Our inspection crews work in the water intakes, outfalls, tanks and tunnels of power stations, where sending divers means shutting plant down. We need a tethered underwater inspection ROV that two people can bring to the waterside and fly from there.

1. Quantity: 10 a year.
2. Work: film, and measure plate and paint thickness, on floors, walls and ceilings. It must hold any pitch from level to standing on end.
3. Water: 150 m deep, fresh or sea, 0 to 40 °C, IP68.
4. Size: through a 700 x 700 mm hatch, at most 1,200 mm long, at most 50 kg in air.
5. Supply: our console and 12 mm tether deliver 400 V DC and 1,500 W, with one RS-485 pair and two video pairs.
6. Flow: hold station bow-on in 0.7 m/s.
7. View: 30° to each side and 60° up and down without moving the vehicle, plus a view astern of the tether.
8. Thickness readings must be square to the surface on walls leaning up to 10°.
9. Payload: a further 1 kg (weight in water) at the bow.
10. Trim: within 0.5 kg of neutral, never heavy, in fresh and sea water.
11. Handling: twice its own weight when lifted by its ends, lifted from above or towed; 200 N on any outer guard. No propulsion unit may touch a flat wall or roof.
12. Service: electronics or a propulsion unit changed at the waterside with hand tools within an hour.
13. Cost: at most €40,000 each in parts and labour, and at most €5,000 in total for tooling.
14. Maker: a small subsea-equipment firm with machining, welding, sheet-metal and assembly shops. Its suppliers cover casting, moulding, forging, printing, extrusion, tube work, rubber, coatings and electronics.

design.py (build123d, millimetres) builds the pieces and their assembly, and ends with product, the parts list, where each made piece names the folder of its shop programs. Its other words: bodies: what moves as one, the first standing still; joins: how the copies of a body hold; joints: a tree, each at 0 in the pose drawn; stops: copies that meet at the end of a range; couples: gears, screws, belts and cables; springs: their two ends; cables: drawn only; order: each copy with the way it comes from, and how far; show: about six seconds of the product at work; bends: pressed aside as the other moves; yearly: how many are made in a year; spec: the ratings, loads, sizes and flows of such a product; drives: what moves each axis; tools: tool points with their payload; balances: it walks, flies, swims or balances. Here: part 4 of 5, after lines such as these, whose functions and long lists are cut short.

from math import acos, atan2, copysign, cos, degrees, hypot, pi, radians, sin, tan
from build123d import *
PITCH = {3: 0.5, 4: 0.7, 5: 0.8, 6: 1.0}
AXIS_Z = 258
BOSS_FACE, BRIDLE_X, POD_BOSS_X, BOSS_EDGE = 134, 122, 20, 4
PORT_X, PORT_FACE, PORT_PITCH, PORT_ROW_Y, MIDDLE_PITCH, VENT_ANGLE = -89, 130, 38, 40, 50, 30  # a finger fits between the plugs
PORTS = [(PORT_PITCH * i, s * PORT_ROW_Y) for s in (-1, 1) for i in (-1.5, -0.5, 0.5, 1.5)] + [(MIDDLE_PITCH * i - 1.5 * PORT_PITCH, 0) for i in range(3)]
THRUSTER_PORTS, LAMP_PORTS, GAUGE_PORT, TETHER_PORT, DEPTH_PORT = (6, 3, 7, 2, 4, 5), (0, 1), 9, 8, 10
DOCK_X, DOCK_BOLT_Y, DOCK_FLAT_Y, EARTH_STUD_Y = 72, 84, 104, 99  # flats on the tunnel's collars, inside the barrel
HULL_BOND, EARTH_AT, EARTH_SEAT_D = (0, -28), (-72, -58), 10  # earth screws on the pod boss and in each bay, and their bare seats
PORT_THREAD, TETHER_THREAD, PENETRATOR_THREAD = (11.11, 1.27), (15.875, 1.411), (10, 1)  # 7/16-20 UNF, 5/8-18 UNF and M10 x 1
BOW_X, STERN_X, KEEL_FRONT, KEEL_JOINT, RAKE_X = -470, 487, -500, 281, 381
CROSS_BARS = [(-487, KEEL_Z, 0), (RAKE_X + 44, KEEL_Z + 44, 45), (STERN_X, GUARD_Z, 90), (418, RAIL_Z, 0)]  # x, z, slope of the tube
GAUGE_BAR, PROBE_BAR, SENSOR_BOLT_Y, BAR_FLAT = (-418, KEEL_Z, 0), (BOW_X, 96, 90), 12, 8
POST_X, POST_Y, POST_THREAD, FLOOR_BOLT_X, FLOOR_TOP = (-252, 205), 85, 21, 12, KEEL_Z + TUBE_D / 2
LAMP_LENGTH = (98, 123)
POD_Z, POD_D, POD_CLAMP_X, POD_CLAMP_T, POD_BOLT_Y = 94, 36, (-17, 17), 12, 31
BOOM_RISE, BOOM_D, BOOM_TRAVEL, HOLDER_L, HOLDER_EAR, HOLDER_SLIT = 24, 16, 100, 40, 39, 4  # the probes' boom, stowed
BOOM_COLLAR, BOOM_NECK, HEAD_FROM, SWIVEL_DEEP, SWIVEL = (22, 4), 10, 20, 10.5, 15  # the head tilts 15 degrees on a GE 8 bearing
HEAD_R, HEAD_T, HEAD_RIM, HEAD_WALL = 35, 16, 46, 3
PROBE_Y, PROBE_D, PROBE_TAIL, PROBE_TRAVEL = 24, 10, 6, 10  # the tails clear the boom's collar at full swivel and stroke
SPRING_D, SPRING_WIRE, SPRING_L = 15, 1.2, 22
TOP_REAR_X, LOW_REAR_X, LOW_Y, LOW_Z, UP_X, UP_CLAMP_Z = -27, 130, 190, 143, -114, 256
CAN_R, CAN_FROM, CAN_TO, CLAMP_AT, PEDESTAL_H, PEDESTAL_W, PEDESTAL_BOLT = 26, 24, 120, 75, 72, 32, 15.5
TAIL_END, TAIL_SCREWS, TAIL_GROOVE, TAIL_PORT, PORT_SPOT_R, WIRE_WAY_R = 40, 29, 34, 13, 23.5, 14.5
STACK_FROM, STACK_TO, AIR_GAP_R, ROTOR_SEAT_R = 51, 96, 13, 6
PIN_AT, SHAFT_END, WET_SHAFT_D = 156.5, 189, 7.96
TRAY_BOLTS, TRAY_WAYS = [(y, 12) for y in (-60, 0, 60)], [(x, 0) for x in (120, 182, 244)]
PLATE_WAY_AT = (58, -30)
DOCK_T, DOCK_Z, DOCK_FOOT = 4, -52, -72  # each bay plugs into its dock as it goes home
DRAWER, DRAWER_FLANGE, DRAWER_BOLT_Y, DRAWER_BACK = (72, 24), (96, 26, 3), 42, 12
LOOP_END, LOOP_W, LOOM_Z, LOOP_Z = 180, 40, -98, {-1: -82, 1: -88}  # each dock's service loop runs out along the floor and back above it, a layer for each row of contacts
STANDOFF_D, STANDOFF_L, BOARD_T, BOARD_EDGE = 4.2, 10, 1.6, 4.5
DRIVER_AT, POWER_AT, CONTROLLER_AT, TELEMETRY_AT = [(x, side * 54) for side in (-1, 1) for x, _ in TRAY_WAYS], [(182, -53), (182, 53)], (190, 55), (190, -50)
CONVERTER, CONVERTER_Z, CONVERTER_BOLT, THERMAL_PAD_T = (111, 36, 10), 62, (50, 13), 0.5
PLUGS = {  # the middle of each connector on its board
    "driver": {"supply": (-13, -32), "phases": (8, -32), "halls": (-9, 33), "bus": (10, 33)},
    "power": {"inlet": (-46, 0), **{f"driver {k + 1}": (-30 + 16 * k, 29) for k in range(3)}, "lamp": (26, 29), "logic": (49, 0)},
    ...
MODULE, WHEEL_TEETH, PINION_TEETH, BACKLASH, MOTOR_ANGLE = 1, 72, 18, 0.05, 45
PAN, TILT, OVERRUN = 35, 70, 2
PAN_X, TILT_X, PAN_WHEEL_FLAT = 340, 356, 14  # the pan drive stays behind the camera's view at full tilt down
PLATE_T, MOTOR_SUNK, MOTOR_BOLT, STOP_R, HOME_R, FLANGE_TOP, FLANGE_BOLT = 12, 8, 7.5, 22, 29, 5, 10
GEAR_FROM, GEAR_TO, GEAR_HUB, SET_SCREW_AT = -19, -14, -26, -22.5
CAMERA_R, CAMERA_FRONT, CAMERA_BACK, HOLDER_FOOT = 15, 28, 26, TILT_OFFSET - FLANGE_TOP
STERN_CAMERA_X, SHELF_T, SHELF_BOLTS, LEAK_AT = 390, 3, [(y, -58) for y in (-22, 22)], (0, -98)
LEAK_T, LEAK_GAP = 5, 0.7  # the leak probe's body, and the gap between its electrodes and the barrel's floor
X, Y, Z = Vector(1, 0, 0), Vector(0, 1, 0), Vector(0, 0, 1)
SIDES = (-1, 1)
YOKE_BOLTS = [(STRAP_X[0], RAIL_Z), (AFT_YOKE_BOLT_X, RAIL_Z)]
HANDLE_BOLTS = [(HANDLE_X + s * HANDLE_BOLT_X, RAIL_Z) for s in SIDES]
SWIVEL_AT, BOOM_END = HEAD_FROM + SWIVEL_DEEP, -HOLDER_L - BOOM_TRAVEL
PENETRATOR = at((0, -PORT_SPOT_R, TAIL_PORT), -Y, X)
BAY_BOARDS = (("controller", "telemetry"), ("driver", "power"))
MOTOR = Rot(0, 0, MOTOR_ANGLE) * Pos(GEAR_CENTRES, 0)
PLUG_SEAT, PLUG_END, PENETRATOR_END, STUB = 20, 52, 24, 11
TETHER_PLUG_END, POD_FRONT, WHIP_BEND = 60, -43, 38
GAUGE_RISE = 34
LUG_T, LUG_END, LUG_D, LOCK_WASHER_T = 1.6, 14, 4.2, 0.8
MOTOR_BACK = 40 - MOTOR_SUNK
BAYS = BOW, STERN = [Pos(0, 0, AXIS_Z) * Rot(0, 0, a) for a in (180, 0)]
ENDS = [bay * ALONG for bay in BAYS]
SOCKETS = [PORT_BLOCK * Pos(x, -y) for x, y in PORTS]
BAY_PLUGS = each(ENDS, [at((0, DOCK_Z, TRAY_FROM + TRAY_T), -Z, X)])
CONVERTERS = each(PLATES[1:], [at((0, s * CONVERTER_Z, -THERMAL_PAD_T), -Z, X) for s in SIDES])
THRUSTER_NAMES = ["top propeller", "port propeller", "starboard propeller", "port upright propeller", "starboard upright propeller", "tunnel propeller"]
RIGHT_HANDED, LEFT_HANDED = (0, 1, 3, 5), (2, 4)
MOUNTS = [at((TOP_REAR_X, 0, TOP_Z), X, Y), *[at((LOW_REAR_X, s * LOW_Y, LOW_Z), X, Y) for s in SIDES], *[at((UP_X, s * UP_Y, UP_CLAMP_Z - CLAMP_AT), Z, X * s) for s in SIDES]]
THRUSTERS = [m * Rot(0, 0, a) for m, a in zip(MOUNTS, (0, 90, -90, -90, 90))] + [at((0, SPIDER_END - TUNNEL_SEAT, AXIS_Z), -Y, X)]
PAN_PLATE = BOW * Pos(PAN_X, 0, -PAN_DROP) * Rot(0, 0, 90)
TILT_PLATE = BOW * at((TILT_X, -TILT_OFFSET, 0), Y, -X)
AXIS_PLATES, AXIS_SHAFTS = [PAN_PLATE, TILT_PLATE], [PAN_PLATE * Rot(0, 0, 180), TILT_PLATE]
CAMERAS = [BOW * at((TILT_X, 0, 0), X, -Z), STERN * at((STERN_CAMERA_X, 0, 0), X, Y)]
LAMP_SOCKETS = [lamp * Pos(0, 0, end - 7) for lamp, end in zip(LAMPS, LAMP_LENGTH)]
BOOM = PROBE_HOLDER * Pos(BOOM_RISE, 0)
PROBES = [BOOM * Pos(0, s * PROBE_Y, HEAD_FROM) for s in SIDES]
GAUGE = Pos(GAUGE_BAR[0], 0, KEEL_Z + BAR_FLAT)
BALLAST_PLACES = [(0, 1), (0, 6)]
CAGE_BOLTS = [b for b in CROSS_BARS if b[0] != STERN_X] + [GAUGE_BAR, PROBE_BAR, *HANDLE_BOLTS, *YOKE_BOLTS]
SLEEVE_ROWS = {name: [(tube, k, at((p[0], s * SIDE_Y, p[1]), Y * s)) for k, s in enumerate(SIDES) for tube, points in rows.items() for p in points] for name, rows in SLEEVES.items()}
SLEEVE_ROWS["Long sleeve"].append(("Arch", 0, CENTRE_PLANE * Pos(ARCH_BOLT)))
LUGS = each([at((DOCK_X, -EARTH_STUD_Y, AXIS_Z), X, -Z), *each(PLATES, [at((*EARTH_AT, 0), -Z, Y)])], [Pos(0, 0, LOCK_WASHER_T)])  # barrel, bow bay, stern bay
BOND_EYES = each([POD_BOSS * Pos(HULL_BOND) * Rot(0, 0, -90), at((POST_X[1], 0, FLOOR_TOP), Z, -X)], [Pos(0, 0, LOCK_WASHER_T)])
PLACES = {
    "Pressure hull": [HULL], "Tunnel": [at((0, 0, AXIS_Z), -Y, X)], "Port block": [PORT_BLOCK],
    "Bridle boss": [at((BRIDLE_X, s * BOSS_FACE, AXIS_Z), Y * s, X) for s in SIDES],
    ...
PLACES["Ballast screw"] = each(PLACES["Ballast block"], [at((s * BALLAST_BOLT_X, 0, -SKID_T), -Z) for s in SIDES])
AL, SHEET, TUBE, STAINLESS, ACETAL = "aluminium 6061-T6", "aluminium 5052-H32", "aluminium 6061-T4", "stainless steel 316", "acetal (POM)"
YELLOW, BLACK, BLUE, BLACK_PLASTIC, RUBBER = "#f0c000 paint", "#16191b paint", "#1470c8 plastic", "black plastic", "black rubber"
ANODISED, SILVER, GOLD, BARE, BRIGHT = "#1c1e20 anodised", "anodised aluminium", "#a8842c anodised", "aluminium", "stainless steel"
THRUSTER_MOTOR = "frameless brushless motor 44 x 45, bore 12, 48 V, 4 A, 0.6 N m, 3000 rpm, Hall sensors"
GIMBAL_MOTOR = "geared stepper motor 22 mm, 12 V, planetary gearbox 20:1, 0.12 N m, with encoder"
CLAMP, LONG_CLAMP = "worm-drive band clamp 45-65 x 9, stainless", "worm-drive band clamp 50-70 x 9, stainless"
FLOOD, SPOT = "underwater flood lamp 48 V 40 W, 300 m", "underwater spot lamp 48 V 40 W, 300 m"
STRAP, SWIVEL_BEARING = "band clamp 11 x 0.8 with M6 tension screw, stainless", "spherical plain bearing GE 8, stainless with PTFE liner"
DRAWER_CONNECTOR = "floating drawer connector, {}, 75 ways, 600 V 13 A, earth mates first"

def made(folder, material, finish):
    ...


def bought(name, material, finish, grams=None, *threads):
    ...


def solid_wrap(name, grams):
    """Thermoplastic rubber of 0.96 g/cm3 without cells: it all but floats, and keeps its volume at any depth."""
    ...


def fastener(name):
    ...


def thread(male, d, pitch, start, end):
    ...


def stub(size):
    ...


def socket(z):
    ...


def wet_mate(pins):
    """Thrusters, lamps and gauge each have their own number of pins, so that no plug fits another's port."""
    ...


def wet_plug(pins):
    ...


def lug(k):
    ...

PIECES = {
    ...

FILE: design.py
    "Propeller shaft": made("propeller_shaft", STAINLESS, BRIGHT),
    "Spider": made("spider", AL, ANODISED),
    "Tunnel spider": made("tunnel_spider", AL, ANODISED),
    "Seal spacer": made("seal_spacer", ACETAL, "white plastic"),
    "Right propeller": made("right_propeller", "PA12", BLACK_PLASTIC),
    "Left propeller": made("left_propeller", "PA12", BLACK_PLASTIC),
    "Duct": made("duct", ACETAL, BLUE),
    "Stator vanes": made("stator_vanes", "PA12", BLACK_PLASTIC),
    "Upright duct": made("upright_duct", ACETAL, BLUE),
    "Bulkhead": made("bulkhead", SHEET, BARE),
    "Heat plate": made("heat_plate", AL, BARE),
    "Dock plate": made("dock_plate", SHEET, BARE),
    "Fore tray": made("fore_tray", SHEET, BARE),
    "Aft tray": made("aft_tray", SHEET, BARE),
    "Driver board": made("driver_board", "FR4", "green"),
    "Power board": made("power_board", "FR4", "green"),
    "Controller board": made("controller_board", "FR4", "green"),
    "Telemetry board": made("telemetry_board", "FR4", "green"),
    "Stern shelf": made("stern_shelf", SHEET, BARE),
    "Camera holder": made("camera_holder", AL, BARE),
    "Pan plate": made("pan_plate", AL, BARE),
    "Tilt plate": made("tilt_plate", AL, BARE),
    "Pan arm": made("pan_arm", AL, BARE),
    "Axis shaft": made("axis_shaft", "stainless steel 303", BRIGHT),
    "Gear wheel": made("gear_wheel", "aluminium 7075-T6", BARE),
    "Pan wheel": made("pan_wheel", "aluminium 7075-T6", BARE),
    "Gear pinion": made("gear_pinion", "brass C360", "brass"),
    "Probe spring": made("probe_spring", STAINLESS, BRIGHT),
    "Hull O-ring": bought("ORING 209.1x3.53", "rubber NBR", RUBBER),  # ISO 3601 size 267, stretched 3 % in its groove
    "Dome O-ring": bought("ORING 202.8x3.53", "rubber NBR", RUBBER),  # ISO 3601 size 266
    "Cap O-ring": bought("ORING 40x2", "rubber NBR", RUBBER),  # stretched 2.5 % in its groove
    "Bridle eye": bought("small collared eye bolt M6 x 9, eye 10, stainless A4", STAINLESS, BRIGHT, 14, thread(True, 6, 1, (0, 0, 0), (0, 0, -9))),
    "Bulkhead connector": wet_mate(8),
    "Lamp connector": wet_mate(3),
    "Gauge connector": wet_mate(4),
    "Tether connector": bought("wet-mate bulkhead connector, 12 pins, 600 V 10 A, 5/8-18 UNF, with O-ring", STAINLESS, BRIGHT, 60, stub(TETHER_THREAD), thread(True, 20, 1, (0, 0, 8), (0, 0, PLUG_SEAT))),
    "Vacuum plug": bought("vacuum test plug, 7/16-20 UNF, with O-ring", STAINLESS, BRIGHT, 24, stub(PORT_THREAD)),
    "Cable plug": wet_plug(8),
    "Lamp plug": wet_plug(3),
    "Gauge plug": wet_plug(4),
    "Tether plug": bought("wet-mate straight plug, 12 pins, 600 V, with locking sleeve", "moulded polyurethane", BLACK_PLASTIC, 30, thread(False, 20, 1, (0, 0, 9), (0, 0, PLUG_SEAT))),
    "Tether receptacle": bought("wet-mate in-line receptacle, 12 pins, 600 V, potted on a whip of 200", STAINLESS, "nickel", 360),
    "Tether clamp": bought("pipe clamp half DIN 3015-1, size 12", "PP", BLACK_PLASTIC, 8),
    "Dock socket": bought(DRAWER_CONNECTOR.format("socket"), "PBT-GF30", BLACK_PLASTIC, 50),
    "Dock plug": bought(DRAWER_CONNECTOR.format("plug"), "PBT-GF30", BLACK_PLASTIC, 45),
    "Loom strap": bought("hook-and-loop strap 20 wide, self-adhesive ends", "fabric", "black", 3),
    "Penetrator": bought("potted cable penetrator M10 x 1, 16 across flats, with O-ring and boot", AL, ANODISED, 10, thread(True, 10, 1, (0, 0, 0), (0, 0, -6.5))),
    "Handle wrap": solid_wrap("spiral wrap 20 x 24, cut to length", 46),
    "Hoop wrap": solid_wrap("spiral wrap 20 x 25, cut to length", 15),
    "Guard wrap": solid_wrap("spiral wrap 20 x 26, long cut", 127),
    "Ring wrap": solid_wrap("spiral wrap 16 x 25, cut to length", 108),
    "Arch wrap": solid_wrap("spiral wrap 20 x 26, short cut", 84),
    "Stern grip": solid_wrap("grip 20 x 34", 108),
    "Strap liner": bought("rubber strip 16 x 3.5, self-adhesive", "rubber EPDM", RUBBER),
    "Anode": bought("zinc button anode 30, M4", "zinc", "zinc", 58, thread(False, 4, 0.7, (0, 0, 0), (0, 0, 10))),
    "Ring nut": fastener("ISO7040 M6"),
    "Arch nut": fastener("ISO7040 M6"),
    "Propeller nut": fastener("ISO7040 M6"),
    "Propeller washer": fastener("ISO7089 M6"),
    "Saddle washer": fastener("ISO7089 M6"),
    "Drive pin": fastener("ISO2338 3x20"),
    "Can dowel": fastener("ISO2338 3x10"),
    "Keel plug": bought("domed rubber tube plug 20 x 2", "rubber EPDM", RUBBER, 3),
    "Stop pin": fastener("ISO2338 3x10"),
    "Flood lamp": bought(FLOOD, AL, ANODISED, 420, lug(0), socket(LAMP_LENGTH[0])),
    "Flood lamp glass": bought(FLOOD, "glass", "#22303c plastic", 60),
    "Spot lamp": bought(SPOT, AL, ANODISED, 520, lug(1), socket(LAMP_LENGTH[1])),
    "Spot lamp glass": bought(SPOT, "glass", "clear", 12),
    "Thickness probe": bought("contact thickness probe, ultrasonic for plate or eddy-current for paint", STAINLESS, BRIGHT, 45),
    "Probe clip": fastener("DIN6799 8"),
    "Swivel inner": bought(SWIVEL_BEARING, STAINLESS, BRIGHT, 4),
    "Swivel outer": bought(SWIVEL_BEARING, STAINLESS, BRIGHT, 4),
    "Swivel pad": bought("open-cell sponge ring 10 x 22", "foam", RUBBER),
    "Swivel washer": fastener("ISO7089 M4"),
    "Boom washer": fastener("large washer ISO 7093 M6"),
    "Thickness gauge": bought("subsea thickness gauge, two probes, 12 V 2 W, RS-485", AL, "grey paint", 260, *[thread(False, 5, 0.8, (0, s * SENSOR_BOLT_Y, 0), (0, s * SENSOR_BOLT_Y, 11)) for s in SIDES]),
    "Depth sensor": bought("depth sensor 20 bar, 12 V, RS-485, 7/16-20 UNF, with O-ring", STAINLESS, BRIGHT, 28, stub(PORT_THREAD)),
    "Float": bought("hollow trawl float 100 with ear, 200 m", "ABS", "#f0501e plastic", 170),
    "Buoyancy block": bought("subsea buoyancy block, rigid PVC 200 kg/m3, 190 m, cut to size", "PVC", BLACK_PLASTIC, 385),
    "Float lashing": bought("polyester cord 3 mm, tied", "twine", "black"),
    "Top band clamp": bought(LONG_CLAMP, STAINLESS, BRIGHT, 15),
    "Top clamp worm": bought(LONG_CLAMP, STAINLESS, BRIGHT, 6),
    "Band clamp": bought(CLAMP, STAINLESS, BRIGHT, 14),
    "Clamp worm": bought(CLAMP, STAINLESS, BRIGHT, 6),
    "Cable sleeve": bought("silicone sleeve grommet for a bore of 6.5 x 33", "silicone rubber", "white plastic", 1),
    "Tray grommet": bought("edge grommet strip for 3 mm sheet, cut to 122", "rubber EPDM", RUBBER),
    "Window grommet": bought("edge grommet strip for 4 mm sheet, cut to 267", "rubber EPDM", RUBBER),
    "Slot grommet": bought("edge grommet strip for 4 mm sheet, cut to 97", "rubber EPDM", RUBBER),
    "Plate grommet": bought("edge grommet strip for 6 mm sheet, cut to 97", "rubber EPDM", RUBBER),
    "Ring terminal": bought("bare ring terminal 2.5 mm2, M4", "copper, tinned", "tin", 1.2),
    "Bond eye": bought("marine bonding eye M4, swaged and moulded on its stainless lead", STAINLESS, BRIGHT, 1.5),  # sealed over with polysulphide once it is tight
    "Earth lock washer": bought("serrated lock washer DIN 6798 A 4.3", STAINLESS, BRIGHT),
    "Shelf grommet": bought("rubber grommet for a hole of 6.5 in 3 mm sheet", "rubber EPDM", RUBBER),
    "Motor stator": bought(THRUSTER_MOTOR, "laminated silicon steel, potted copper", "copper", 330),
    "Motor rotor": bought(THRUSTER_MOTOR, "steel ring with neodymium magnets", "nickel", 130),
    "Nose bearing inner": {"bought": "BEARING 608"},
    "Nose bearing outer": {"bought": "BEARING 608"},
    "Tail bearing inner": {"bought": "BEARING 688"},
    "Tail bearing outer": {"bought": "BEARING 688"},
    "Gimbal bearing inner": {"bought": "BEARING 6800"},
    "Gimbal bearing outer": {"bought": "BEARING 6800"},
    "Shaft seal": bought("rotary shaft seal 10 x 22 x 7, pressure type, 20 bar", "rubber NBR", RUBBER, 5),
    "Shaft sleeve": bought("shaft sleeve 8 x 10 x 42, plunge-ground, 1500 HV", "alumina ceramic", "white plastic", 4.5),
    "Diaphragm": bought("rolling top-hat diaphragm with bead, bore 22, piston 18, stroke 14", "rubber NBR", RUBBER, 1),
    "Vane insert": {"bought": "INSERT M4x8"},
    "Standoff": {"bought": "STANDOFF M3x10"},
    "Bus converter": bought("isolated bus converter 400 V to 48 V, 1600 W, chassis mount, with input fuse", AL, ANODISED, 145),
    "Thermal pad": bought("thermal pad 111 x 36 x 0.5, 3 W/m K", "silicone", "grey plastic", 5),
    "Leak probe": bought("leak probe, two pin electrodes", "ABS", "red plastic", 2),
    "Camera": bought("colour bullet camera 30 mm, 520 lines, 0.1 lux, 12 V 1 W, side socket", AL, ANODISED, 60),
    "Gimbal motor": bought(GIMBAL_MOTOR, "steel", "steel", 70, *[thread(False, 3, 0.5, (0, s * MOTOR_BOLT, -MOTOR_SUNK), (0, s * MOTOR_BOLT, 5 - MOTOR_SUNK)) for s in SIDES]),
    "Gimbal motor shaft": bought(GIMBAL_MOTOR, "stainless steel 303", BRIGHT, 3),
    "Home magnet": {"bought": "MAGNET 4x2"},
    "Home switch": bought("Hall home switch, barrel 5 x 12", "PBT-GF30", BLACK_PLASTIC, 1),
    # Screws are stainless A4-70. Those of the thrusters and the gimbal go in with medium thread lock, the other wet ones with jointing compound.
    "Ring screw": fastener("ISO10642 M4x10"),
    "Dome screw": fastener("ISO4762 M5x25"),
    "Cage bolt": fastener("ISO7380 M6x35"),
    "Stern strap bolt": bought(STRAP, STAINLESS, BRIGHT, 10, thread(True, 6, 1, (0, 0, -11), (0, 0, -35))),
    "Skid bolt": fastener("ISO7380 M6x40"),
    "Stern tab bolt": fastener("ISO7380 M6x40"),
    "Stay screw": fastener("ISO7380 M5x30"),
    "Post screw": fastener("ISO4762 M6x30"),
    "Saddle screw": fastener("ISO4762 M6x30"),
    "Outrigger screw": fastener("ISO4762 M6x20"),
    "Strap screw": fastener("ISO4762 M5x16"),
    "Guard screw": fastener("ISO4762 M6x25"),
    "Guard stay screw": fastener("ISO4762 M6x25"),
    "Gate screw": fastener("ISO7380 M6x16"),
    "Earth screw": fastener("ISO4762 M4x8"),
    "Ring bolt": fastener("ISO7380 M6x40"),
    "Foot washer": fastener("large washer ISO 7093 M5"),
    "Foot screw": fastener("ISO4762 M5x14"),
    "Arch bolt": fastener("ISO7380 M6x40"),
    "Bracket screw": fastener("ISO7380 M5x25"),
    "Lamp screw": fastener("ISO4762 M6x14"),
    "Holder screw": fastener("ISO7380 M5x30"),
    "Gauge screw": fastener("ISO7380 M5x25"),
    "Pinch screw": fastener("ISO4762 M4x20"),
    "Pod screw": fastener("ISO4762 M5x16"),
    "Pedestal screw": fastener("ISO4762 M5x45"),
    "Can screw": fastener("ISO10642 M3x10"),
    "Spider screw": fastener("ISO4762 M3x20"),
    "Duct screw": fastener("ISO10642 M4x20"),
    "Vane screw": fastener("ISO10642 M4x16"),
    "Upright duct screw": fastener("ISO10642 M4x16"),
    "Bulkhead screw": fastener("ISO4762 M4x12"),
    "Tray screw": fastener("ISO4762 M4x8"),
    "Stern pedestal screw": fastener("ISO4762 M5x16"),
    "Board screw": fastener("ISO4762 M3x8"),
    "Converter screw": fastener("ISO4762 M3x16"),
    "Leak probe screw": fastener("ISO4762 M3x8"),
    "Shelf screw": fastener("ISO4762 M4x8"),
    "Stern camera screw": fastener("ISO4762 M3x8"),
    "Camera set screw": fastener("ISO4026 M3x5"),
    "Motor screw": fastener("ISO10642 M3x8"),
    "Flange screw": fastener("ISO10642 M3x10"),
    "Arm screw": fastener("ISO10642 M3x12"),
    "Pan plate screw": fastener("ISO4762 M3x10"),
    "Wheel set screw": fastener("ISO4026 M3x5"),
    "Pinion set screw": fastener("ISO4026 M3x5"),
    "Ballast screw": fastener("ISO10642 M4x12"),
    "Anode screw": fastener("ISO4762 M4x20"),
    "Arch stay screw": fastener("ISO4762 M6x25"),
    "Web bolt": fastener("ISO7380 M6x20"),
    "Tether clamp screw": fastener("ISO4762 M6x45"),
    "Boom clamp screw": fastener("ISO4762 M5x20"),
    "Boom screw": fastener("ISO7380 M6x12"),
    "Swivel screw": fastener("ISO7380 M4x10"),
    "Cover screw": fastener("ISO10642 M3x10"),
    "Oil screw": bought("sealing screw M4 x 6, button head with O-ring, stainless A4", STAINLESS, BRIGHT, 1.1, thread(True, 4, PITCH[4], (0, 0, 0), (0, 0, -6))),
    "Swivel plate screw": fastener("ISO4762 M3x10"),
    "Dock screw": fastener("ISO4762 M4x10"),
    "Drawer screw": fastener("ISO4762 M3x8"),
}
for band in ("Stern strap", "Band clamp", "Top band clamp"):
    PIECES[band]["flexible"] = True


def c(name, *numbers):
    """Copies of a piece by their numbers, or all of them."""
    return [f"{name}-{k}" for k in numbers or range(1, len(PLACES[name]) + 1)]


def share(name, k, units):
    """The numbers of the copies that belong to the k-th of so many like units."""
    n = len(PLACES[name]) // units
    return range(k * n + 1, k * n + n + 1)


def spot(place, *point):
    return [round(v, 3) for v in (place * Pos(*point)).position]


def aim(place, way=Z):
    return [round(v, 6) for v in (place * Pos(way)).position - place.position]


def put(name, *numbers, way=Z, travel=60):
    """Steps that bring copies in from their own side `way`; those that come the same way share a step."""
    steps = {}
    for k in numbers or range(1, len(PLACES[name]) + 1):
        steps.setdefault(tuple(v + 0.0 for v in aim(PLACES[name][k - 1], way)), []).append(f"{name}-{k}")
    return [{"put": names, "from": list(side), "travel": travel} for side, names in steps.items()]


def bring(names, side, travel=80):
    return [{"put": names, "from": list(side), "travel": travel}]


def first(name, k=1):
    return [{"put": [f"{name}-{k}"]}]


def group(name, steps, side, travel):
    return [{"group": name, "steps": steps}, *bring([f"@{name}"], side, travel)]


def laid(name, how, *numbers):
    return [{"put": [copy], "in_place": how} for copy in c(name, *numbers)]


def earthed(name, k):
    n = k + len(LUGS) * (name == "Bond eye")
    return put("Earth lock washer", n, travel=10) + put(name, k, travel=10) + put("Earth screw", n, travel=15)


def bearing(name, k, side):
    return bring([f"{name} outer-{k}", f"{name} inner-{k}"], side, 40)


def propeller_of(k):
    return f"Right propeller-{RIGHT_HANDED.index(k) + 1}" if k in RIGHT_HANDED else f"Left propeller-{LEFT_HANDED.index(k) + 1}"


def cartridge(k):
    """With the piston held by the setting screw, it is filled nose up through the tail's screw until no more air leaves by the nose's. Both are shut, and the setting screw comes out."""
    n, rear, screws = k + 1, aim(THRUSTERS[k], -Z), share("Can screw", k, 6)
    return (first("Nose cap", n) + laid("Cap O-ring", "opened", 2 * n) + bearing("Nose bearing", n, rear)
            + group(f"rotor {n}", first("Propeller shaft", n) + put("Motor rotor", n, way=-Z, travel=80), rear, 120)
            + put("Shaft sleeve", n, travel=90) + put("Shaft seal", 2 * n - 1, way=-Z, travel=70) + put("Seal spacer", n) + put("Shaft seal", 2 * n)
            + group(f"stator {n}", first("Motor can", n) + put("Motor stator", n, travel=80), rear, 110) + put("Can screw", *screws[3:], travel=20)
            + group(f"tail {n}", first("Tail cap", n) + laid("Cap O-ring", "opened", 2 * n - 1) + bearing("Tail bearing", n, aim(THRUSTERS[k])) + put("Penetrator", n, travel=20), rear, 40)
            + put("Can screw", *screws[:3], travel=20)
            + group(f"compensator {n}", first("Diaphragm cover", n) + put("Compensator spring", n, travel=25) + put("Compensator piston", n, travel=25) + put("Diaphragm", n, travel=25), rear, 25)
            + put("Cover screw", *share("Cover screw", k, 6), travel=20) + put("Oil screw", 2 * n, 2 * n - 1, travel=15))


def wet_end(k):
    n = k + 1
    return (put("Spider screw", *share("Spider screw", k, 6), travel=30) + put("Drive pin", n, travel=20) + bring([propeller_of(k)], aim(THRUSTERS[k]), 130)
            + put("Propeller washer", n, travel=20) + put("Propeller nut", n, travel=20))


def ducted_thruster(k):
    steps = cartridge(k) + put("Spider", k + 1) + wet_end(k)
    if k > 2:
        return steps + put("Upright duct", k - 2, travel=90) + put("Upright duct screw", *share("Upright duct screw", k - 3, 2), travel=25)
    return (steps + put("Duct", k + 1, travel=90) + put("Duct screw", *share("Duct screw", k, 3), travel=25)
            + group(f"vanes {k + 1}", first("Stator vanes", k + 1) + put("Vane insert", 2 * k + 1, 2 * k + 2, travel=15), aim(THRUSTERS[k]), 30) + put("Vane screw", *share("Vane screw", k, 3), travel=25))


WHEELS = c("Pan wheel") + c("Gear wheel")


def gimbal_axis(k, plate, load):
    """The plate with its bearings and motor takes the shaft, which already carries its load, and then the gears."""
    n, side = k + 1, aim(AXIS_PLATES[k])
    return (first(plate) + bearing("Gimbal bearing", 2 * n - 1, side) + bearing("Gimbal bearing", 2 * n, side) + put("Home switch", n, travel=20)
            + bring([f"Gimbal motor-{n}", f"Gimbal motor shaft-{n}"], side, 40) + put("Motor screw", 2 * n - 1, 2 * n, travel=20)
            + group(f"shaft {n}", load + put("Axis shaft", n, way=-Z, travel=20) + put("Flange screw", 2 * n - 1, 2 * n, travel=40), side, 40)
            + group(f"wheel {n}", [{"put": [WHEELS[k]]}] + put("Stop pin", n, travel=20) + put("Home magnet", n, travel=20), aim(AXIS_PLATES[k], -Z), 30) + put("Wheel set screw", n, travel=10)
            + put("Gear pinion", n, way=-Z, travel=30) + put("Pinion set screw", n, travel=10) + laid("Cable sleeve", "threaded", n))


def camera(n):
    return first("Camera holder", n) + put("Camera", n) + put("Camera set screw", n, travel=10)


def dock(k):
    """The loom's contacts are pushed into the socket at the barrel's mouth; the plate goes in and is screwed to the tunnel, and the slack is strapped down in a loop."""
    n = k + 1
    plate = first("Dock plate", n) + put("Dock socket", n, way=-Z, travel=25) + put("Drawer screw", *share("Drawer screw", k, 4), travel=15)
    return group(f"dock {n}", plate, aim(ENDS[k]), 280) + put("Dock screw", *share("Dock screw", k, 2), travel=270) + laid("Loom strap", "tied", n)


def converter(k):
    return put("Thermal pad", k + 1, travel=20) + put("Bus converter", k + 1, travel=20) + put("Converter screw", *share("Converter screw", k, 2), travel=20)


def bay(k):
    """An end ring with its bulkhead, tray and camera, wired on the bench to its one plug."""
    n, out, tray = k + 1, aim(ENDS[k]), ("Fore tray", "Aft tray")[k]
    feet = range(1, 9) if k == 0 else range(9, len(PLACES["Standoff"]) + 1)
    rack = (first(tray) + put("Standoff", *feet, way=-Z, travel=20) + laid("Tray grommet", "opened", *share("Tray grommet", k, 2))
            + put("Dock plug", n, way=-Z, travel=25) + put("Drawer screw", *share("Drawer screw", k + 2, 4), travel=15))
    boards = [step for kind in BAY_BOARDS[k] for step in put(f"{kind.capitalize()} board", travel=30)] + put("Board screw", *feet, travel=20)
    if k:
        plate = first("Heat plate") + laid("Plate grommet", "opened") + converter(0)
        boards += converter(1)  # the upper one overhangs the last boards
        eye = group("stern camera", camera(2) + group("shelf", first("Stern shelf") + laid("Shelf grommet", "opened"), -Z, 60) + put("Stern camera screw", travel=20), out, 60) + put("Shelf screw", travel=20)
    else:
        plate = first("Bulkhead") + laid("Window grommet", "opened") + laid("Slot grommet", "opened")
        head = first("Pan arm") + group("tilt axis", gimbal_axis(1, "Tilt plate", camera(1)), Z, 40) + put("Arm screw", travel=20)
        eye = group("gimbal", gimbal_axis(0, "Pan plate", head), out, 60) + put("Pan plate screw", travel=20)
    chassis = (plate + eye + earthed("Ring terminal", n + 1) + put("Leak probe", n, travel=20) + put("Leak probe screw", n, travel=20)
               + group(f"rack {n}", rack, aim(ENDS[k], -Z), 40) + put("Tray screw", *share("Tray screw", k, 2), travel=20) + boards)
    ring = (first("End ring", n) + laid("Hull O-ring", "opened", 2 * n - 1, 2 * n) + group(f"chassis {n}", chassis, aim(ENDS[k], -Z), 150) + put("Bulkhead screw", *share("Bulkhead screw", k, 2), travel=20))
    return (group(f"bay {n}", ring, out, 260) + put("Ring screw", *share("Ring screw", k, 2), travel=20) + put("Dome O-ring", n, travel=120)
            + put("Dome", n, travel=130) + put("Dome gasket", n, travel=130) + put("Dome retainer", n, travel=130) + put("Dome screw", *share("Dome screw", k, 2), travel=30))


def sleeves_in(tube, k):
    """The numbers of the sleeves, by piece, that are welded into the k-th copy of a tube."""
    return {name: [n for n, row in enumerate(rows, 1) if row[:2] == (tube, k)] for name, rows in SLEEVE_ROWS.items()}


def sleeved(tube, k):
    return [step for name, numbers in sleeves_in(tube, k).items() if numbers for step in put(name, *numbers, travel=25)]


def cage_bolts(bars, sides=(0, 1)):
    return put("Cage bolt", *[k * len(CAGE_BOLTS) + CAGE_BOLTS.index(bar) + 1 for k in sides for bar in bars], travel=40)


def long_tube(name, k):
    tenons = share("Tenon", k, 2)[:2] if name == "Top rail" else share("Tenon", k, 2)[2:]
    pads = put("Rail pad", *share("Rail pad", k, 2), travel=15) if name == "Top rail" else []
    return group(f"{name} {k + 1}", first(name, k + 1) + sleeved(name, k) + pads + put("Tenon", *tenons, travel=25), Y * SIDES[k], 30)


def bow_side(k):
    return first("Bow hoop", k + 1) + put("Bow keel", k + 1, way=-Y, travel=30) + sleeved("Bow hoop", k) + sleeved("Bow keel", k) + laid("Hoop wrap", "wound", k + 1)


def probe_bar():
    head = (first("Probe head") + bearing("Swivel", 1, -X) + put("Swivel plate", travel=40) + put("Swivel plate screw", travel=50)
            + put("Probe spring", travel=40) + put("Thickness probe", travel=70) + put("Probe clip", way=-X, travel=15))
    boom = first("Probe boom") + put("Swivel pad", travel=40) + group("probe head", head, -X, 30) + put("Swivel washer", travel=40) + put("Swivel screw", travel=50)
    return (first("Sensor bar", 2) + put("Probe holder", way=-Z) + put("Holder screw", travel=40) + group("boom", boom, -X, 170)
            + put("Boom washer", travel=15) + put("Boom screw", travel=20) + put("Boom clamp screw", travel=25))


def bow_gate():
    steps = bow_side(0) + group("probe bar", probe_bar(), Y, 30) + cage_bolts([PROBE_BAR], [0]) + put("Lamp bracket", travel=20) + put("Bracket screw", travel=30)
    for i, lamp in enumerate(("Flood lamp", "Spot lamp")):
        steps += bring(c(lamp) + c(f"{lamp} glass"), -Y, 40) + put("Lamp screw", i + 1, travel=20)
    return (steps + bring(c("Cross bar", 1), Y, 30) + bring(c("Bow stay"), Y, 30)
            + group("bow handle", first("Handle bar") + put("Handle", way=-X, travel=30) + laid("Handle wrap", "wound"), Y, 30)
            + group("gauge bar", first("Sensor bar", 1) + put("Thickness gauge") + put("Gauge screw", travel=30), Y, 30)
            + group("starboard bow", bow_side(1), Y, 40) + cage_bolts([CROSS_BARS[0], *HANDLE_BOLTS, GAUGE_BAR]) + cage_bolts([PROBE_BAR], [1])
            + put("Stay screw", travel=40) + put("Keel plug", travel=15))


def stern_gate():
    return (first("Stern hoop", 1) + sleeved("Stern hoop", 0) + bring(c("Cross bar", 2, 3), Y, 30) + group("stern bar", first("Cross bar", 4) + put("Stern grip", travel=210), Y, 30)
            + group("starboard stern", first("Stern hoop", 2) + sleeved("Stern hoop", 1), Y, 40) + cage_bolts([CROSS_BARS[1], CROSS_BARS[3]]))


def hull_plugs():
    """In from the sides, over the skids, and up on to their connectors; the middle row first."""
    plugs = [("Tether plug-1", TETHER_PORT), ("Gauge plug-1", GAUGE_PORT), *zip(c("Cable plug"), THRUSTER_PORTS), *zip(c("Lamp plug"), LAMP_PORTS)]
    return [{"put": [name for name, k in plugs if PORTS[k][1] == y], "path": [[0, 0, -14], [0, copysign(300, y), 0]]} for y in (0, -PORT_ROW_Y, PORT_ROW_Y)]


HULL_STEPS = (first("Pressure hull") + put("Tunnel", travel=260) + put("Port block") + put("Bridle boss") + put("Top boss") + put("Upright boss") + put("Pod boss") + put("Vent boss")
              + put("Tunnel spider", way=-Z, travel=150) + group("tunnel motor", cartridge(5), Y, 150) + wet_end(5)
              + [step for name in ("Bulkhead connector", "Lamp connector", "Gauge connector", "Tether connector", "Depth sensor", "Vacuum plug") for step in put(name, travel=20)]
              + earthed("Ring terminal", 1) + dock(0) + dock(1) + laid("Strap liner", "wound") + put("Bridle eye", travel=20)
              + earthed("Bond eye", 1) + put("Pod clamp", way=-Z, travel=20) + put("Pod screw", travel=20) + put("Tether receptacle", travel=120))
CRADLES = [first("Floor bar", 1) + put("Fore post") + put("Post screw", 1, 2, travel=40)
           + put("Fore saddle") + put("Saddle washer", 1, 2) + put("Saddle screw", 1, 2),
           first("Floor bar", 2) + earthed("Bond eye", 2) + put("Anode") + put("Anode screw", travel=30) + put("Outrigger") + put("Outrigger screw") + put("Aft post") + put("Post screw", 3, 4, travel=40)
           + put("Aft saddle") + put("Saddle washer", 3, 4) + put("Saddle screw", 3, 4) + bring(c("Tether clamp", 1), -Z, 15) + put("Tether clamp", 2, travel=15) + put("Tether clamp screw", travel=50)]
ARCH_STEPS = first("Arch") + sleeved("Arch", 0) + put("Duct hoop", way=Z, travel=30) + put("Arch post", way=-Z, travel=30) + put("Arch shoe", way=-Z, travel=30) + put("Arch web", way=X, travel=90) + laid("Arch wrap", "wound")
ORDER = (HULL_STEPS + group("fore cradle", CRADLES[0], -Z, 80) + group("aft cradle", CRADLES[1], -Z, 80) + put("Saddle strap", travel=200) + put("Strap screw", travel=20)
         + put("Fore yoke") + put("Aft yoke") + put("Buoyancy block") + [step for name in ("Top rail", "Keel tube") for k in range(2) for step in long_tube(name, k)] + cage_bolts(YOKE_BOLTS)
         + laid("Stern strap", "opened") + put("Stern strap bolt", travel=40))
for k in range(2):
    weights = [i + 1 for i, (skid, _) in enumerate(BALLAST_PLACES) if skid == k]
    steps = first("Skid", k + 1)
    for i in weights:
        steps += put("Ballast block", i) + put("Ballast screw", 2 * i - 1, 2 * i, travel=20)
    ORDER += group(f"skid {k + 1}", steps, -Z, 40)
ORDER += put("Skid bolt", travel=45) + put("Top pedestal", travel=30) + put("Pedestal", travel=30) + put("Pedestal screw", travel=60)
ORDER += put("Stern pedestal", travel=30) + put("Stern pedestal screw", travel=20) + put("Can dowel", travel=15)
for k in range(5):
    ORDER += group(THRUSTER_NAMES[k].replace("propeller", "thruster"), ducted_thruster(k), aim(MOUNTS[k], Y), 30)
ORDER += (laid("Band clamp", "opened") + put("Clamp worm", travel=16) + put("Port arch foot") + put("Starboard arch foot") + put("Foot washer", travel=20) + put("Foot screw", travel=20)
          + group("arch", ARCH_STEPS, Z, 100) + laid("Top band clamp", "opened") + put("Top clamp worm", travel=16) + put("Arch bolt", travel=45) + put("Arch nut", travel=20)
          + put("Arch stay", way=Y, travel=50) + put("Arch stay screw", travel=30) + put("Web bolt", travel=30))
for k, s in enumerate(SIDES):
    n = k + 1
    ORDER += [{"put": names, "path": [[-70, 0, 0], [0, s * 220, 0]]} for names in (c("Guard stay", n), c("Guard stay screw", *share("Guard stay screw", k, 2)))]
    ORDER += group(f"ring guard {n}", first("Ring guard", n) + put("Guard tab", 2 * n + 1, 2 * n + 2, way=-Z, travel=20) + laid("Ring wrap", "wound", n), Z, 60)
    ORDER += group(f"side guard {n}", first("Side guard", n) + put("Guard tab", n, way=-Z, travel=20) + put("Stern tab", n, way=X, travel=20) + laid("Guard wrap", "wound", n), Y * s, 60)
ORDER += (put("Ring bolt", travel=40) + put("Ring nut", travel=15) + [{"put": c("Guard screw", k + 1), "path": [[28, 0, 0], [0, s * 80, 30]]} for k, s in enumerate(SIDES)]
          # The bays go in just before the gates: with a gate off, its dome and bay come out while all else stays on.
          + bay(0) + bay(1) + group("bow gate", bow_gate(), -X, 160) + group("stern gate", stern_gate(), X, 160) + put("Gate screw", travel=20)
          + put("Stern tab bolt", travel=45) + hull_plugs() + put("Lamp plug", 3, 4, travel=14)
          # The receptacle is turned in its clamps until its whip lies without twist, and only then pinched.
          + put("Pinch screw", travel=25)
          + bring(c("Float", 1), -Y - Z * 0.3, 120) + bring(c("Float", 2), -Y, 120) + laid("Float lashing", "tied"))


def joined(how, a, b):
    """Copy by copy, or all of a to the one b."""
    return [[p, q, how] for p, q in zip(a, b * len(a) if len(b) == 1 else b)]


def twice(names):
    return [n for n in names for _ in range(2)]


STANDS = c("Top pedestal") + c("Stern pedestal") + c("Pedestal")
JOINS = (
    # TIG welds
    joined("weld", [p for n in ("Tunnel", "Port block", "Bridle boss", "Top boss", "Upright boss", "Pod boss", "Vent boss") for p in c(n)], c("Pressure hull"))
    + joined("weld", c("Rail pad"), twice(c("Top rail"))) + joined("weld", c("Bow keel"), c("Bow hoop")) + joined("weld", c("Handle"), c("Handle bar"))
    + joined("weld", c("Tenon"), twice([f"{tube}-{n}" for n in (1, 2) for tube in ("Top rail", "Keel tube")]))
    + [join for name, rows in SLEEVE_ROWS.items() for join in joined("weld", c(name), [f"{tube}-{k + 1}" for tube, k, _ in rows])]
    + joined("weld", c("Guard tab"), c("Side guard") + twice(c("Ring guard"))) + joined("weld", c("Stern tab"), c("Side guard"))
    + joined("weld", c("Duct hoop") + c("Arch post"), c("Arch")) + joined("weld", c("Arch shoe") + c("Arch web"), c("Arch post")) + joined("weld", c("Arch web"), c("Arch shoe"))
    # wraps, liners and lashings; a wrap is wound on stretched and grips like a press fit
    + joined("press", c("Handle wrap") + c("Guard wrap") + c("Ring wrap") + c("Arch wrap") + c("Hoop wrap"), c("Handle") + c("Side guard") + c("Ring guard") + c("Arch") + c("Bow hoop"))
    + joined("press", c("Keel plug"), c("Bow keel")) + joined("press", c("Stern grip"), c("Cross bar", 4)) + joined("glue", c("Strap liner") + c("Loom strap"), c("Pressure hull"))
    + joined("clamp", c("Strap liner", 3) + c("Aft yoke"), c("Stern strap"))
    + joined("tie", c("Float lashing"), c("Fore post", 1) + c("Side guard", 1)) + joined("linked", c("Float"), c("Float lashing"))
    # thrusters
    + joined("clamp", c("Top band clamp") + c("Band clamp"), c("Motor can", 1, 2, 3, 4, 5)) + joined("clamp", c("Top band clamp") + c("Band clamp"), STANDS)
    + joined("press", c("Can dowel"), STANDS)
    + joined("clamp", c("Top band clamp"), c("Arch shoe"))
    + joined("glue", c("Motor stator"), c("Motor can")) + joined("glue", c("Motor rotor") + c("Shaft sleeve"), 2 * c("Propeller shaft")) + joined("glue", c("Tunnel spider"), c("Tunnel"))
    + joined("press", c("Shaft seal"), twice(c("Nose cap")))
    + joined("press", c("Vane insert"), twice(c("Stator vanes")))  # melted in
    + joined("press", c("Nose bearing outer") + c("Tail bearing outer"), c("Nose cap") + c("Tail cap"))
    # Inner rings and drive pins are push fits, size to size, so that a thruster comes apart by hand; the hub shuts the pin in
    + joined("press", c("Nose bearing inner") + c("Tail bearing inner") + c("Drive pin"), 3 * c("Propeller shaft"))
    # inside the hull and under it
    + joined("press", c("Standoff"), 8 * c("Fore tray") + 32 * c("Aft tray"))  # self-clinching
    + joined("clamp", c("Pod clamp"), c("Tether receptacle")) + joined("press", c("Swivel outer"), c("Probe head"))
    + joined("press", c("Gimbal bearing outer"), twice(c("Pan plate") + c("Tilt plate")))
    + joined("press", c("Gimbal bearing inner"), twice(c("Axis shaft")))  # push fits, held between the shaft's shoulder and the wheel's hub
    + joined("press", c("Stop pin"), WHEELS) + joined("glue", c("Home magnet"), WHEELS) + joined("glue", c("Home switch"), c("Pan plate") + c("Tilt plate")))


def turning(n):
    return [WHEELS[n - 1]] + [p for name in ("Axis shaft", "Wheel set screw", "Stop pin", "Home magnet", "Cable sleeve") for p in c(name, n)] + c("Flange screw", 2 * n - 1, 2 * n) + c("Gimbal bearing inner", 2 * n - 1, 2 * n)

BODIES = {
    "frame": c("Pressure hull"),
    **{name: [f"{p}-{k + 1}" for p in ("Propeller shaft", "Shaft sleeve", "Motor rotor", "Nose bearing inner", "Tail bearing inner", "Drive pin", "Propeller washer", "Propeller nut")] + [propeller_of(k)]
       for k, name in enumerate(THRUSTER_NAMES)},
    "pan": turning(1) + c("Pan arm") + c("Arm screw") + c("Tilt plate") + c("Gimbal motor", 2) + c("Motor screw", 3, 4) + c("Gimbal bearing outer", 3, 4) + c("Home switch", 2),
    "tilt": turning(2) + c("Camera holder", 1) + c("Camera", 1) + c("Camera set screw", 1),
    **{f"{name} pinion": [f"{p}-{k + 1}" for p in ("Gear pinion", "Gimbal motor shaft", "Pinion set screw")] for k, name in enumerate(("pan", "tilt"))},
    "probe boom": [p for name in ("Probe boom", "Boom washer", "Boom screw", "Swivel pad", "Swivel inner", "Swivel washer", "Swivel screw") for p in c(name)],
    "probe head": c("Probe head") + c("Swivel outer") + c("Swivel plate") + c("Swivel plate screw"),
    **{name: c("Thickness probe", k + 1) + c("Probe clip", k + 1) for k, name in enumerate(("plate probe", "paint probe"))},
}


def hinge(name, on, place, z=0, **more):
    return {"name": name, "type": "hinge", "on": on, "moves": name, "at": spot(place, 0, 0, z), "axis": aim(place), **more}


JOINTS = [
    *[hinge(name, "frame", place, PIN_AT) for name, place in zip(THRUSTER_NAMES, THRUSTERS)],
    hinge("pan", "frame", PAN_PLATE, range=[-PAN, PAN]), hinge("tilt", "pan", TILT_PLATE, range=[-TILT, TILT]),
    hinge("pan pinion", "frame", PAN_PLATE * MOTOR, GEAR_TO), hinge("tilt pinion", "pan", TILT_PLATE * MOTOR, GEAR_TO),
    {"name": "probe boom", "type": "slide", "on": "frame", "moves": "probe boom", "at": spot(BOOM, 0, 0, 0), "axis": aim(BOOM), "range": [0, BOOM_TRAVEL], "holds_by": ["Probe holder-1", "Probe boom-1"]},
    {"name": "probe head", "type": "ball", "on": "probe boom", "moves": "probe head", "at": spot(BOOM, 0, 0, SWIVEL_AT), "axis": aim(BOOM), "range": [-SWIVEL, SWIVEL],
     "after": {"probe boom": BOOM_TRAVEL}, "holds_by": ["Swivel pad-1", "Probe head-1"]},
    *[{"name": name, "type": "slide", "on": "probe head", "moves": name, "at": spot(place, 0, 0, 0), "axis": aim(place, -Z), "range": [0, PROBE_TRAVEL], "holds_by": "load"}
      for name, place in zip(("plate probe", "paint probe"), PROBES)],
]


def lead(d, finish, *corners, reach=None):
    """A cable that rounds its corners; a corner is a point, or (body, point) where it moves with that body."""
    rows = [(p[0], Vector(p[1])) if isinstance(p[0], str) else ("frame", Vector(p)) for p in corners]
    reach, through = reach or 6 * d, []
    for k, ((here, a), (there, b)) in enumerate(zip(rows, rows[1:])):
        way, length = (b - a).normalized(), (b - a).length
        near, far = 0 if k == 0 else reach, length if k == len(rows) - 2 else length - reach
        marks = [near, far] if far - near > 2 * d else [0] if k == 0 else [length] if k == len(rows) - 2 else [length / 2]
        through += [[here if m <= length / 2 else there, [round(v, 2) for v in a + way * m], [round(v, 4) for v in way]] for m in marks]
    return {"d": d, "finish": finish, "through": through}


def leave(place, z, run):
    """From a terminal at z on the place's axis, straight on for so many mm."""
    return [spot(place, 0, 0, z), spot(place, 0, 0, z + run)]


def plug(kind, name, k=0, run=26):
    return leave(PLACES[f"{kind.capitalize()} board"][k] * Pos(PLUGS[kind][name]), BOARD_T, run)


def wet_port(k, run=30):
    return leave(SOCKETS[k], PLUG_END, run)[::-1]


def dry_port(k, run=34):
    return leave(SOCKETS[k], -STUB, -run)


def motor_lead(k, run):
    return leave(THRUSTERS[k] * PENETRATOR, PENETRATOR_END, run)


def fore(*point):
    return spot(BOW, *point)


def aft(*point):
    return spot(STERN, *point)


WET, POWER, PHASES, SIGNAL, VIDEO, EARTH = RUBBER, "red plastic", "blue plastic", "grey plastic", "yellow plastic", "#1e4a28 plastic"
WHIP_START, WHIP_LOW = leave(PLACES["Tether receptacle"][0], POD_FRONT, -WHIP_BEND), POD_Z - 2 * WHIP_BEND
SPARE_LOOP = [(-90, -84, 96), (-90, -62, 30)]
WET_CABLES = [  # each lead is cut too short for its slack to be drawn into a propeller
    lead(8, WET, *motor_lead(0, 26), (-10, -66, 390), (6, -104, 340), (66, -126, 312), (84, -133, 250), (70, -120, 198), (28, -88, 156), (-4, -76, 90), (-16, 14, 46),
         *wet_port(THRUSTER_PORTS[0]), reach=27),
    *[lead(8, WET, *motor_lead(k, 44), (60, s * 92, 132), (14, s * 84, 112), (20, s * 52, 46), *wet_port(THRUSTER_PORTS[k]), reach=28) for k, s in zip((1, 2), SIDES)],
    lead(8, WET, *motor_lead(3, 34), (-36, -135, 168), (-56, -106, 112), (-70, -100, 46), *wet_port(THRUSTER_PORTS[3]), reach=29),
    lead(8, WET, *motor_lead(4, 34), (-36, 135, 168), (-122, 106, 112), (-146, 100, 46), *wet_port(THRUSTER_PORTS[4]), reach=29),
    lead(8, WET, *motor_lead(5, 70), (-84, 106, 104), (-108, 100, 46), *wet_port(THRUSTER_PORTS[5]), reach=29),
    lead(8, WET, *leave(LAMP_SOCKETS[0], PLUG_END, 55), (-220, -142, 262), (-136, -120, 188), (-140, -98, 120), *SPARE_LOOP, *wet_port(LAMP_PORTS[0], 46), reach=29),
    lead(8, WET, *leave(LAMP_SOCKETS[1], PLUG_END, 70), (-190, -162, 182), (-128, -140, 198), (-100, -108, 160), (-108, -100, 46), *wet_port(LAMP_PORTS[1]), reach=29),
    lead(6, WET, spot(GAUGE, 35, -8, GAUGE_RISE), (-350, -8, 56), (-290, -18, 28), (-150, -18, 28), (-126, -16, 46), *wet_port(GAUGE_PORT), reach=21),
    # the tether's whip hangs in a bight, which gives its plug room to mate
    lead(10, WET, *WHIP_START, (WHIP_START[1][0], 0, WHIP_LOW), *leave(SOCKETS[TETHER_PORT], TETHER_PLUG_END, AXIS_Z - PORT_FACE - TETHER_PLUG_END - WHIP_LOW)[::-1], reach=WHIP_BEND),
    # each probe's lead lies in a loop that rolls out with the boom
    *[lead(4, WET, *[(body, p) for p in leave(probe, -PROBE_TAIL, -64)], (-356, s * 34, 120), (-356, s * 52, 70), *[spot(GAUGE, -12, s * y, GAUGE_RISE) for y in (52, 26)], reach=18)
      for body, probe, s in zip(("plate probe", "paint probe"), PROBES, SIDES)],
]
BRIDLE = [lead(6, "white", (BRIDLE_X + 10, s * (BOSS_FACE + 12), AXIS_Z), *sag, (STERN_X + 130, 0, 160), reach=30)  # spliced to the eyes and to the tether
          for s, sag in zip(SIDES, ([(STERN_X + 30, -152, 178)], [(450, 150, 188), (STERN_X + 28, 142, 156)]))]


def from_lug(place, run):
    return [spot(place, LUG_END + step, 0, LUG_D / 2) for step in (0, run)]


BOND = lead(3, EARTH, *from_lug(BOND_EYES[0], 22), (POD_BOSS_X + 14, 40, 34), (120, 0, FLOOR_TOP + LUG_D / 2), *from_lug(BOND_EYES[1], 30)[::-1], reach=18)
LANYARD_X, LANYARD_Y = LOW_REAR_X + CLAMP_AT, -LOW_Y - PEDESTAL_W / 2 - 2  # a cord knotted to the port stern pedestal
LANYARD = [lead(3, "white", *[(LANYARD_X + x, LANYARD_Y + y, z) for x, y, z in corners], reach=10) for corners in (
    [(-16, 30, 96), (-17, -2, 96), (-25, -10, 80), (-27, -10, 50), (-38, -10, 26), (-32, -10, 3)],
    [(-16, 30, 84), (-18, -3, 82), (21, -3, 78), (19, -13, 58), (-20, -13, 44), (-30, -13, 3)])]


# Where each lead lies in a bay's connector: y, and the upper or lower row
AFT_PINS = {**{f"thruster {k}": (y, 1) for k, y in enumerate((-6, -17, -28, 6, 17, 28))}, "400 V": (-31, -1), "earth": (-24, -1), "lamp 0": (-17, -1), "logic 0": (-10, -1),
            "bus": (-3, -1), "leak": (3, -1), "logic 1": (10, -1), "lamp 1": (17, -1), "camera": (26, -1)}
FORE_PINS = {**{name: (-AFT_PINS[name][0], -1) for name in ("earth", "logic 0", "bus", "leak", "logic 1", "camera")}, "tether": (-17, -1), "gauge": (17, -1), "depth": (31, -1)}


def loop_bend(k, name):
    row = (FORE_PINS, AFT_PINS)[k][name][1]
    return (DOCK_Z + 6 * row - LOOP_Z[row]) / 2


def loop_lane(k, name, x):
    y = (FORE_PINS, AFT_PINS)[k][name][0]
    return spot(BAYS[k], x, y - copysign(LOOP_W, y), LOOM_Z)


def service_loop(k, name):
    """From the far end of the loop back under the dock's plate, and up into its socket. Unrolled, it reaches past the barrel's mouth."""
    (y, row), back = (FORE_PINS, AFT_PINS)[k][name], DOCK_X - DRAWER_BACK
    turn, pin = back - loop_bend(k, name) - 1, DOCK_Z + 6 * row
    return [loop_lane(k, name, LOOP_END), *[spot(BAYS[k], x, y, z) for x, z in ((LOOP_END, LOOP_Z[row]), (turn, LOOP_Z[row]), (turn, pin), (back, pin))]]


def plug_pin(k, name, run=14):
    y, row = (FORE_PINS, AFT_PINS)[k][name]
    return leave(BAY_PLUGS[k] * Pos(y, -6 * row), -DRAWER_BACK, -run)


def to_aft_dock(d, finish, port, name):
    return lead(d, finish, *dry_port(port, LOOP_Z[1] + PORT_FACE - STUB), loop_lane(1, name, 40), *service_loop(1, name), reach=loop_bend(1, name))


def to_fore_dock(finish, port, name):
    return lead(2.5, finish, *dry_port(port, LOOM_Z + PORT_FACE - STUB), fore(LOOP_END, 0, LOOM_Z), *service_loop(0, name)[1:], reach=loop_bend(0, name))


def through_way(d, finish, start, x, y, end):
    """Along under a tray, up through one of its ways, and down on to a board's plug."""
    below = (x, y, start[1][2])
    return lead(d, finish, *start[:1 + (hypot(start[1][0] - x, start[1][1] - y) > 20)], below, (x, y, end[1][2]), *end[::-1], reach=3 * d + 1)


def driver_leads(k):
    """Supply, phases and Hall sensors of one driver; each rises through the way beside it in the aft tray."""
    x, y = DRIVER_AT[k]
    s, pin = (1 if y > 0 else -1), plug_pin(1, f"thruster {k}")
    supply, phases, halls = (plug("driver", name, k, run) for name, run in (("supply", 22), ("phases", 30), ("halls", 36)))
    return [through_way(3, POWER, plug("power", f"driver {3 - k % 3}", k // 3, 34), supply[1][0], -s * 5, supply),
            through_way(4, PHASES, pin, x + 12 + 4 * s, -s * 6, phases), through_way(2, SIGNAL, pin, x + 6, 0, halls)]


def converter_lead(k, side, run):
    """side: -1 at the 400 V terminals, 1 at those for 48 V."""
    return leave(CONVERTERS[k] * Pos(side * 38, 0), CONVERTER[2], run)


BUS_ORDER, LAST_WAY = (0, 1, 2, 5, 4, 3), TRAY_WAYS[2][0]
HULL_LOOM = [  # laced along the barrel's floor; a strap keeps each dock's service loop down, clear of the tray that slides in over it
    *[to_aft_dock(5, PHASES, port, f"thruster {k}") for k, port in enumerate(THRUSTER_PORTS)], *[to_aft_dock(3, POWER, port, f"lamp {k}") for k, port in enumerate(LAMP_PORTS)],
    to_aft_dock(4, POWER, TETHER_PORT, "400 V"), to_fore_dock(VIDEO, TETHER_PORT, "tether"), to_fore_dock(SIGNAL, GAUGE_PORT, "gauge"), to_fore_dock(SIGNAL, DEPTH_PORT, "depth"),
    *[lead(3, EARTH, *from_lug(LUGS[0], 14), aft(62, -86, -56), aft(-12, -56, LOOP_Z[-1]), *end, reach=loop_bend(1, "earth"))
      for end in (dry_port(TETHER_PORT, 30)[::-1], *[[loop_lane(k, "earth", x), *service_loop(k, "earth")] for k, x in ((1, -30), (0, 70))])],
    *[lead(d, finish, *service_loop(0, name)[::-1], *service_loop(1, name), reach=loop_bend(1, name))
      for d, finish, name in ((3, POWER, "logic 0"), (3, POWER, "logic 1"), (2.5, SIGNAL, "bus"), (1.5, SIGNAL, "leak"), (2.5, RUBBER, "camera"))],
]
STERN_HARNESS = [
    lead(3, EARTH, *plug_pin(1, "earth"), aft(150, -50, -72), aft(256, -66, -66), aft(256, EARTH_AT[0], -30), *from_lug(LUGS[2], 14)[::-1], reach=10),
    lead(4, POWER, *plug_pin(1, "400 V"), aft(200, -38, -66), *converter_lead(0, -1, 20)[::-1], reach=13),
    lead(4, POWER, *plug_pin(1, "400 V"), aft(LAST_WAY - 14, -6, -58), aft(LAST_WAY - 14, -6, CONVERTER_Z), *converter_lead(1, -1, 20)[::-1], reach=13),
    lead(5, POWER, converter_lead(0, 1, 0)[0], *plug("power", "inlet", 1, 40)[::-1], reach=20),
    lead(5, POWER, *converter_lead(1, 1, 18), aft(LAST_WAY + 8, 0, 36), aft(LAST_WAY + 8, 0, -70), *plug("power", "inlet", 0, 46)[::-1], reach=16),
    *[cable for k in range(6) for cable in driver_leads(k)],
    *[lead(3, POWER, *plug_pin(1, f"{name} {k}"), *plug("power", name, k, 36)[::-1], reach=10) for name in ("lamp", "logic") for k in range(2)],
    through_way(2.5, SIGNAL, plug_pin(1, "bus", 8), TRAY_WAYS[0][0] - 2, 4, plug("driver", "bus", BUS_ORDER[0], 40)),
    *[lead(2.5, SIGNAL, *plug("driver", "bus", a, 30), *plug("driver", "bus", b, 30)[::-1]) for a, b in zip(BUS_ORDER, BUS_ORDER[1:])],
    lead(1.5, SIGNAL, *leave(PLACES["Leak probe"][1] * Pos(6, 0), LEAK_T, 16), *plug_pin(1, "leak")[::-1]),
    lead(2.5, RUBBER, aft(STERN_CAMERA_X, 0, -CAMERA_R), aft(STERN_CAMERA_X, 0, -50), aft(340, 58, -40), aft(310, *PLATE_WAY_AT), aft(258, *PLATE_WAY_AT), aft(246, 40, -66), *plug_pin(1, "camera")[::-1], reach=10),
]
BOW_HARNESS = [
    lead(3, EARTH, *plug_pin(0, "earth"), fore(256, -66, -66), fore(256, EARTH_AT[0], -30), *from_lug(LUGS[1], 14)[::-1], reach=10),
    *[through_way(d, finish, plug_pin(0, pin, 8), -TRAY_WAYS[way][0] - x, y, plug(kind, name, run=run)) for d, finish, pin, way, x, y, kind, name, run in (
        (3, POWER, "logic 0", 0, 0, -6, "controller", "supply", 26), (3, POWER, "logic 1", 0, 0, -2, "controller", "supply", 26), (2.5, SIGNAL, "bus", 0, -4, 4, "controller", "bus", 34),
        (3, VIDEO, "tether", 0, 10, 6, "telemetry", "tether", 26), (1.5, SIGNAL, "leak", 0, 16, -6, "controller", "leak aft", 26), (2.5, SIGNAL, "gauge", 1, 0, 4, "controller", "gauge", 26),
        (2.5, SIGNAL, "depth", 1, 14, 4, "controller", "depth", 26), (2.5, RUBBER, "camera", 2, -14, 4, "telemetry", "stern camera", 40))],
    lead(1.5, SIGNAL, *leave(PLACES["Leak probe"][0] * Pos(6, 0), LEAK_T, 16), *[fore(TRAY_WAYS[1][0] - 14, 6, z) for z in (-50, 24)], *plug("controller", "leak fore")[::-1], reach=5.5),
    lead(2.5, SIGNAL, *plug("controller", "link"), *plug("telemetry", "link")[::-1]),
    lead(2.5, SIGNAL, *leave(PAN_PLATE * MOTOR, MOTOR_BACK, 14), fore(300, 42, 20), fore(300, 42, 46), fore(268, 42, 46), *plug("controller", "pan", run=40)[::-1], reach=9),
    lead(2.5, SIGNAL, *leave(PLACES["Home switch"][0], PLATE_T, 9), fore(293, 12, -36), fore(293, 56, -30), fore(298, 44, 54), fore(268, 44, 54), *plug("controller", "pan home", run=44)[::-1], reach=8),
    lead(2.5, SIGNAL, *[("pan", p) for p in leave(TILT_PLATE * MOTOR, MOTOR_BACK, 18)], ("pan", fore(TILT_X - 28, 21, 62)), fore(300, 14, 62), fore(266, 14, 62), *plug("controller", "tilt", run=44)[::-1], reach=11),
    lead(2.5, SIGNAL, *[("pan", p) for p in (*leave(PLACES["Home switch"][1], PLATE_T, 8), fore(PAN_X, -12, -28), fore(PAN_X, 0, -28), fore(PAN_X, 0, -60))], fore(PAN_X, 0, -80), fore(250, 0, -80), fore(250, 0, 24),
         *plug("controller", "tilt home")[::-1], reach=6),
    lead(2.5, VIDEO, ("tilt", fore(TILT_X, -CAMERA_R, 0)), ("pan", fore(TILT_X, -70, 0)), ("pan", fore(TILT_X - 4, -68, 40)), fore(306, -38, 62), fore(266, -38, 62), *plug("telemetry", "bow camera", run=44)[::-1], reach=14),
]
MOTOR_WIRES = [
    *[lead(1.6, PHASES, spot(t, x, 6.5 - PORT_SPOT_R, TAIL_PORT), spot(t, x, -WIRE_WAY_R + 2, TAIL_PORT + 3), spot(t, x, -WIRE_WAY_R, TAIL_END - 2), spot(t, x, -16, STACK_FROM - 5), reach=5.3)
      for t in THRUSTERS for x in (-1.8, 0, 1.8)],
    *[lead(1.8, SIGNAL, spot(t, 0, 6.5 - PORT_SPOT_R, TAIL_PORT + 2), spot(t, 0, -WIRE_WAY_R - 0.5, TAIL_PORT + 5), spot(t, 0, -WIRE_WAY_R - 2, TAIL_END - 3), spot(t, 0, -17, STACK_FROM - 5), reach=6.5) for t in THRUSTERS],
]
# Supply rails
#   400 V DC, 3.75 A at most, as the controller holds the six motors together to 24 A at 48 V: surface console -> tether -> clamp under the aft saddle -> receptacle and whip -> tether connector -> aft dock -> both bus converters.
#     The stop button, the earth-leakage trip and the insulation monitor are in the console and cut this rail, and with it every drive.
#     The connector's twelve pins: two for this rail, earth, and a pair and a screen each for two videos and RS-485.
#   Earth: tether connector -> a screw of its own inside the barrel -> the leading contact of each dock -> a screw in each bay. A sealed bonding lead
#     joins the hull, which lies in rubber, to the aft floor bar, on whose bare seats both anodes stand.
#   48 V, twice 33 A: each bus converter -> its own power board -> three driver boards on 10 A fuses, one switched lamp of 0.85 A, and logic: 25 A with all three at their peak.
#     Either power board keeps the logic alive, through a diode on the controller.
#   12 V, three times 0.5 A, made on the controller board: steppers (0.44 A); processor, telemetry and cameras (0.35 A); depth sensor and, behind a resettable fuse, the gauge (0.19 A).
#     Each driver makes its own for its gates.
#   3.3 V: made on each board for its processor and line drivers.
# Loads and inputs
#   Each thruster motor (4 A, 8 A peak) and its Hall sensors: its own driver board -> aft dock -> bulkhead connector -> 8-core cable -> penetrator.
#   The drivers hang on one RS-485 bus from the controller, and stop by themselves 0.5 s after the last command.
#   Pan and tilt steppers with their encoders, home switches, leak probes, depth sensor and thickness gauge: plugs on the controller board.
#   Cameras: telemetry board, which sends balanced video and RS-485 up the tether.
CABLES = WET_CABLES + [BOND] + HULL_LOOM + STERN_HARNESS + BOW_HARNESS + MOTOR_WIRES + BRIDLE + LANYARD


SPIN = -1440  # a right-handed propeller that turns this way drives the vehicle ahead, or down
product = {
    "name": "Tethered underwater inspection ROV",
    "yearly": 10,
    "pieces": PIECES,
    "bodies": BODIES,
    "joins": JOINS,
    "joints": JOINTS,
    "stops": [*[{"joint": name, "at": end, "between": [f"{piece}-{k + 1}", "Probe head-1"]}
                for k, name in enumerate(("plate probe", "paint probe")) for end, piece in ((0, "Probe clip"), (PROBE_TRAVEL, "Thickness probe"))],
              *[{"joint": "probe boom", "at": end, "between": [piece, "Probe holder-1"]} for end, piece in ((0, "Probe boom-1"), (BOOM_TRAVEL, "Boom washer-1"))]],
    "bends": [["Swivel pad-1", "Probe head-1"]],
    "springs": [{"copy": f"Probe spring-{k + 1}", "from": ["probe head", spot(PROBES[k], 0, 0, HEAD_T)], "to": [name, spot(PROBES[k], 0, 0, HEAD_T + SPRING_L)]}
                for k, name in enumerate(("plate probe", "paint probe"))],
    "couples": [{"follows": f"{name} pinion", "drive": name, "ratio": -WHEEL_TEETH / PINION_TEETH, "between": [f"Gear pinion-{k + 1}", WHEELS[k]]} for k, name in enumerate(("pan", "tilt"))],
    # A motor runs 3,000 rpm without load; at 0.6 N m its propeller turns about 1,900 rpm and gives about 50 N. Each gimbal axis is geared 80:1.
    "drives": [*[{"joint": name, "by": [f"Motor stator-{k + 1}", f"Motor rotor-{k + 1}"], "rated": 0.6, "peak": 1.2, "speed": 18000} for k, name in enumerate(THRUSTER_NAMES)],
               *[{"joint": name, "by": [f"Gimbal motor-{k + 1}", f"Gimbal motor shaft-{k + 1}"], "rated": 0.4, "peak": 0.45, "speed": 30} for k, name in enumerate(("pan", "tilt"))]],
    "tools": [{"on": "Camera-1", "at": spot(CAMERAS[0], 0, 0, CAMERA_FRONT - 1), "payload_kg": 0}, {"on": "Probe holder-1", "at": spot(BOOM, 0, 0, HEAD_FROM + HEAD_T), "payload_kg": 1}],
    "balances": True,
    "cables": CABLES,
    "order": ORDER,
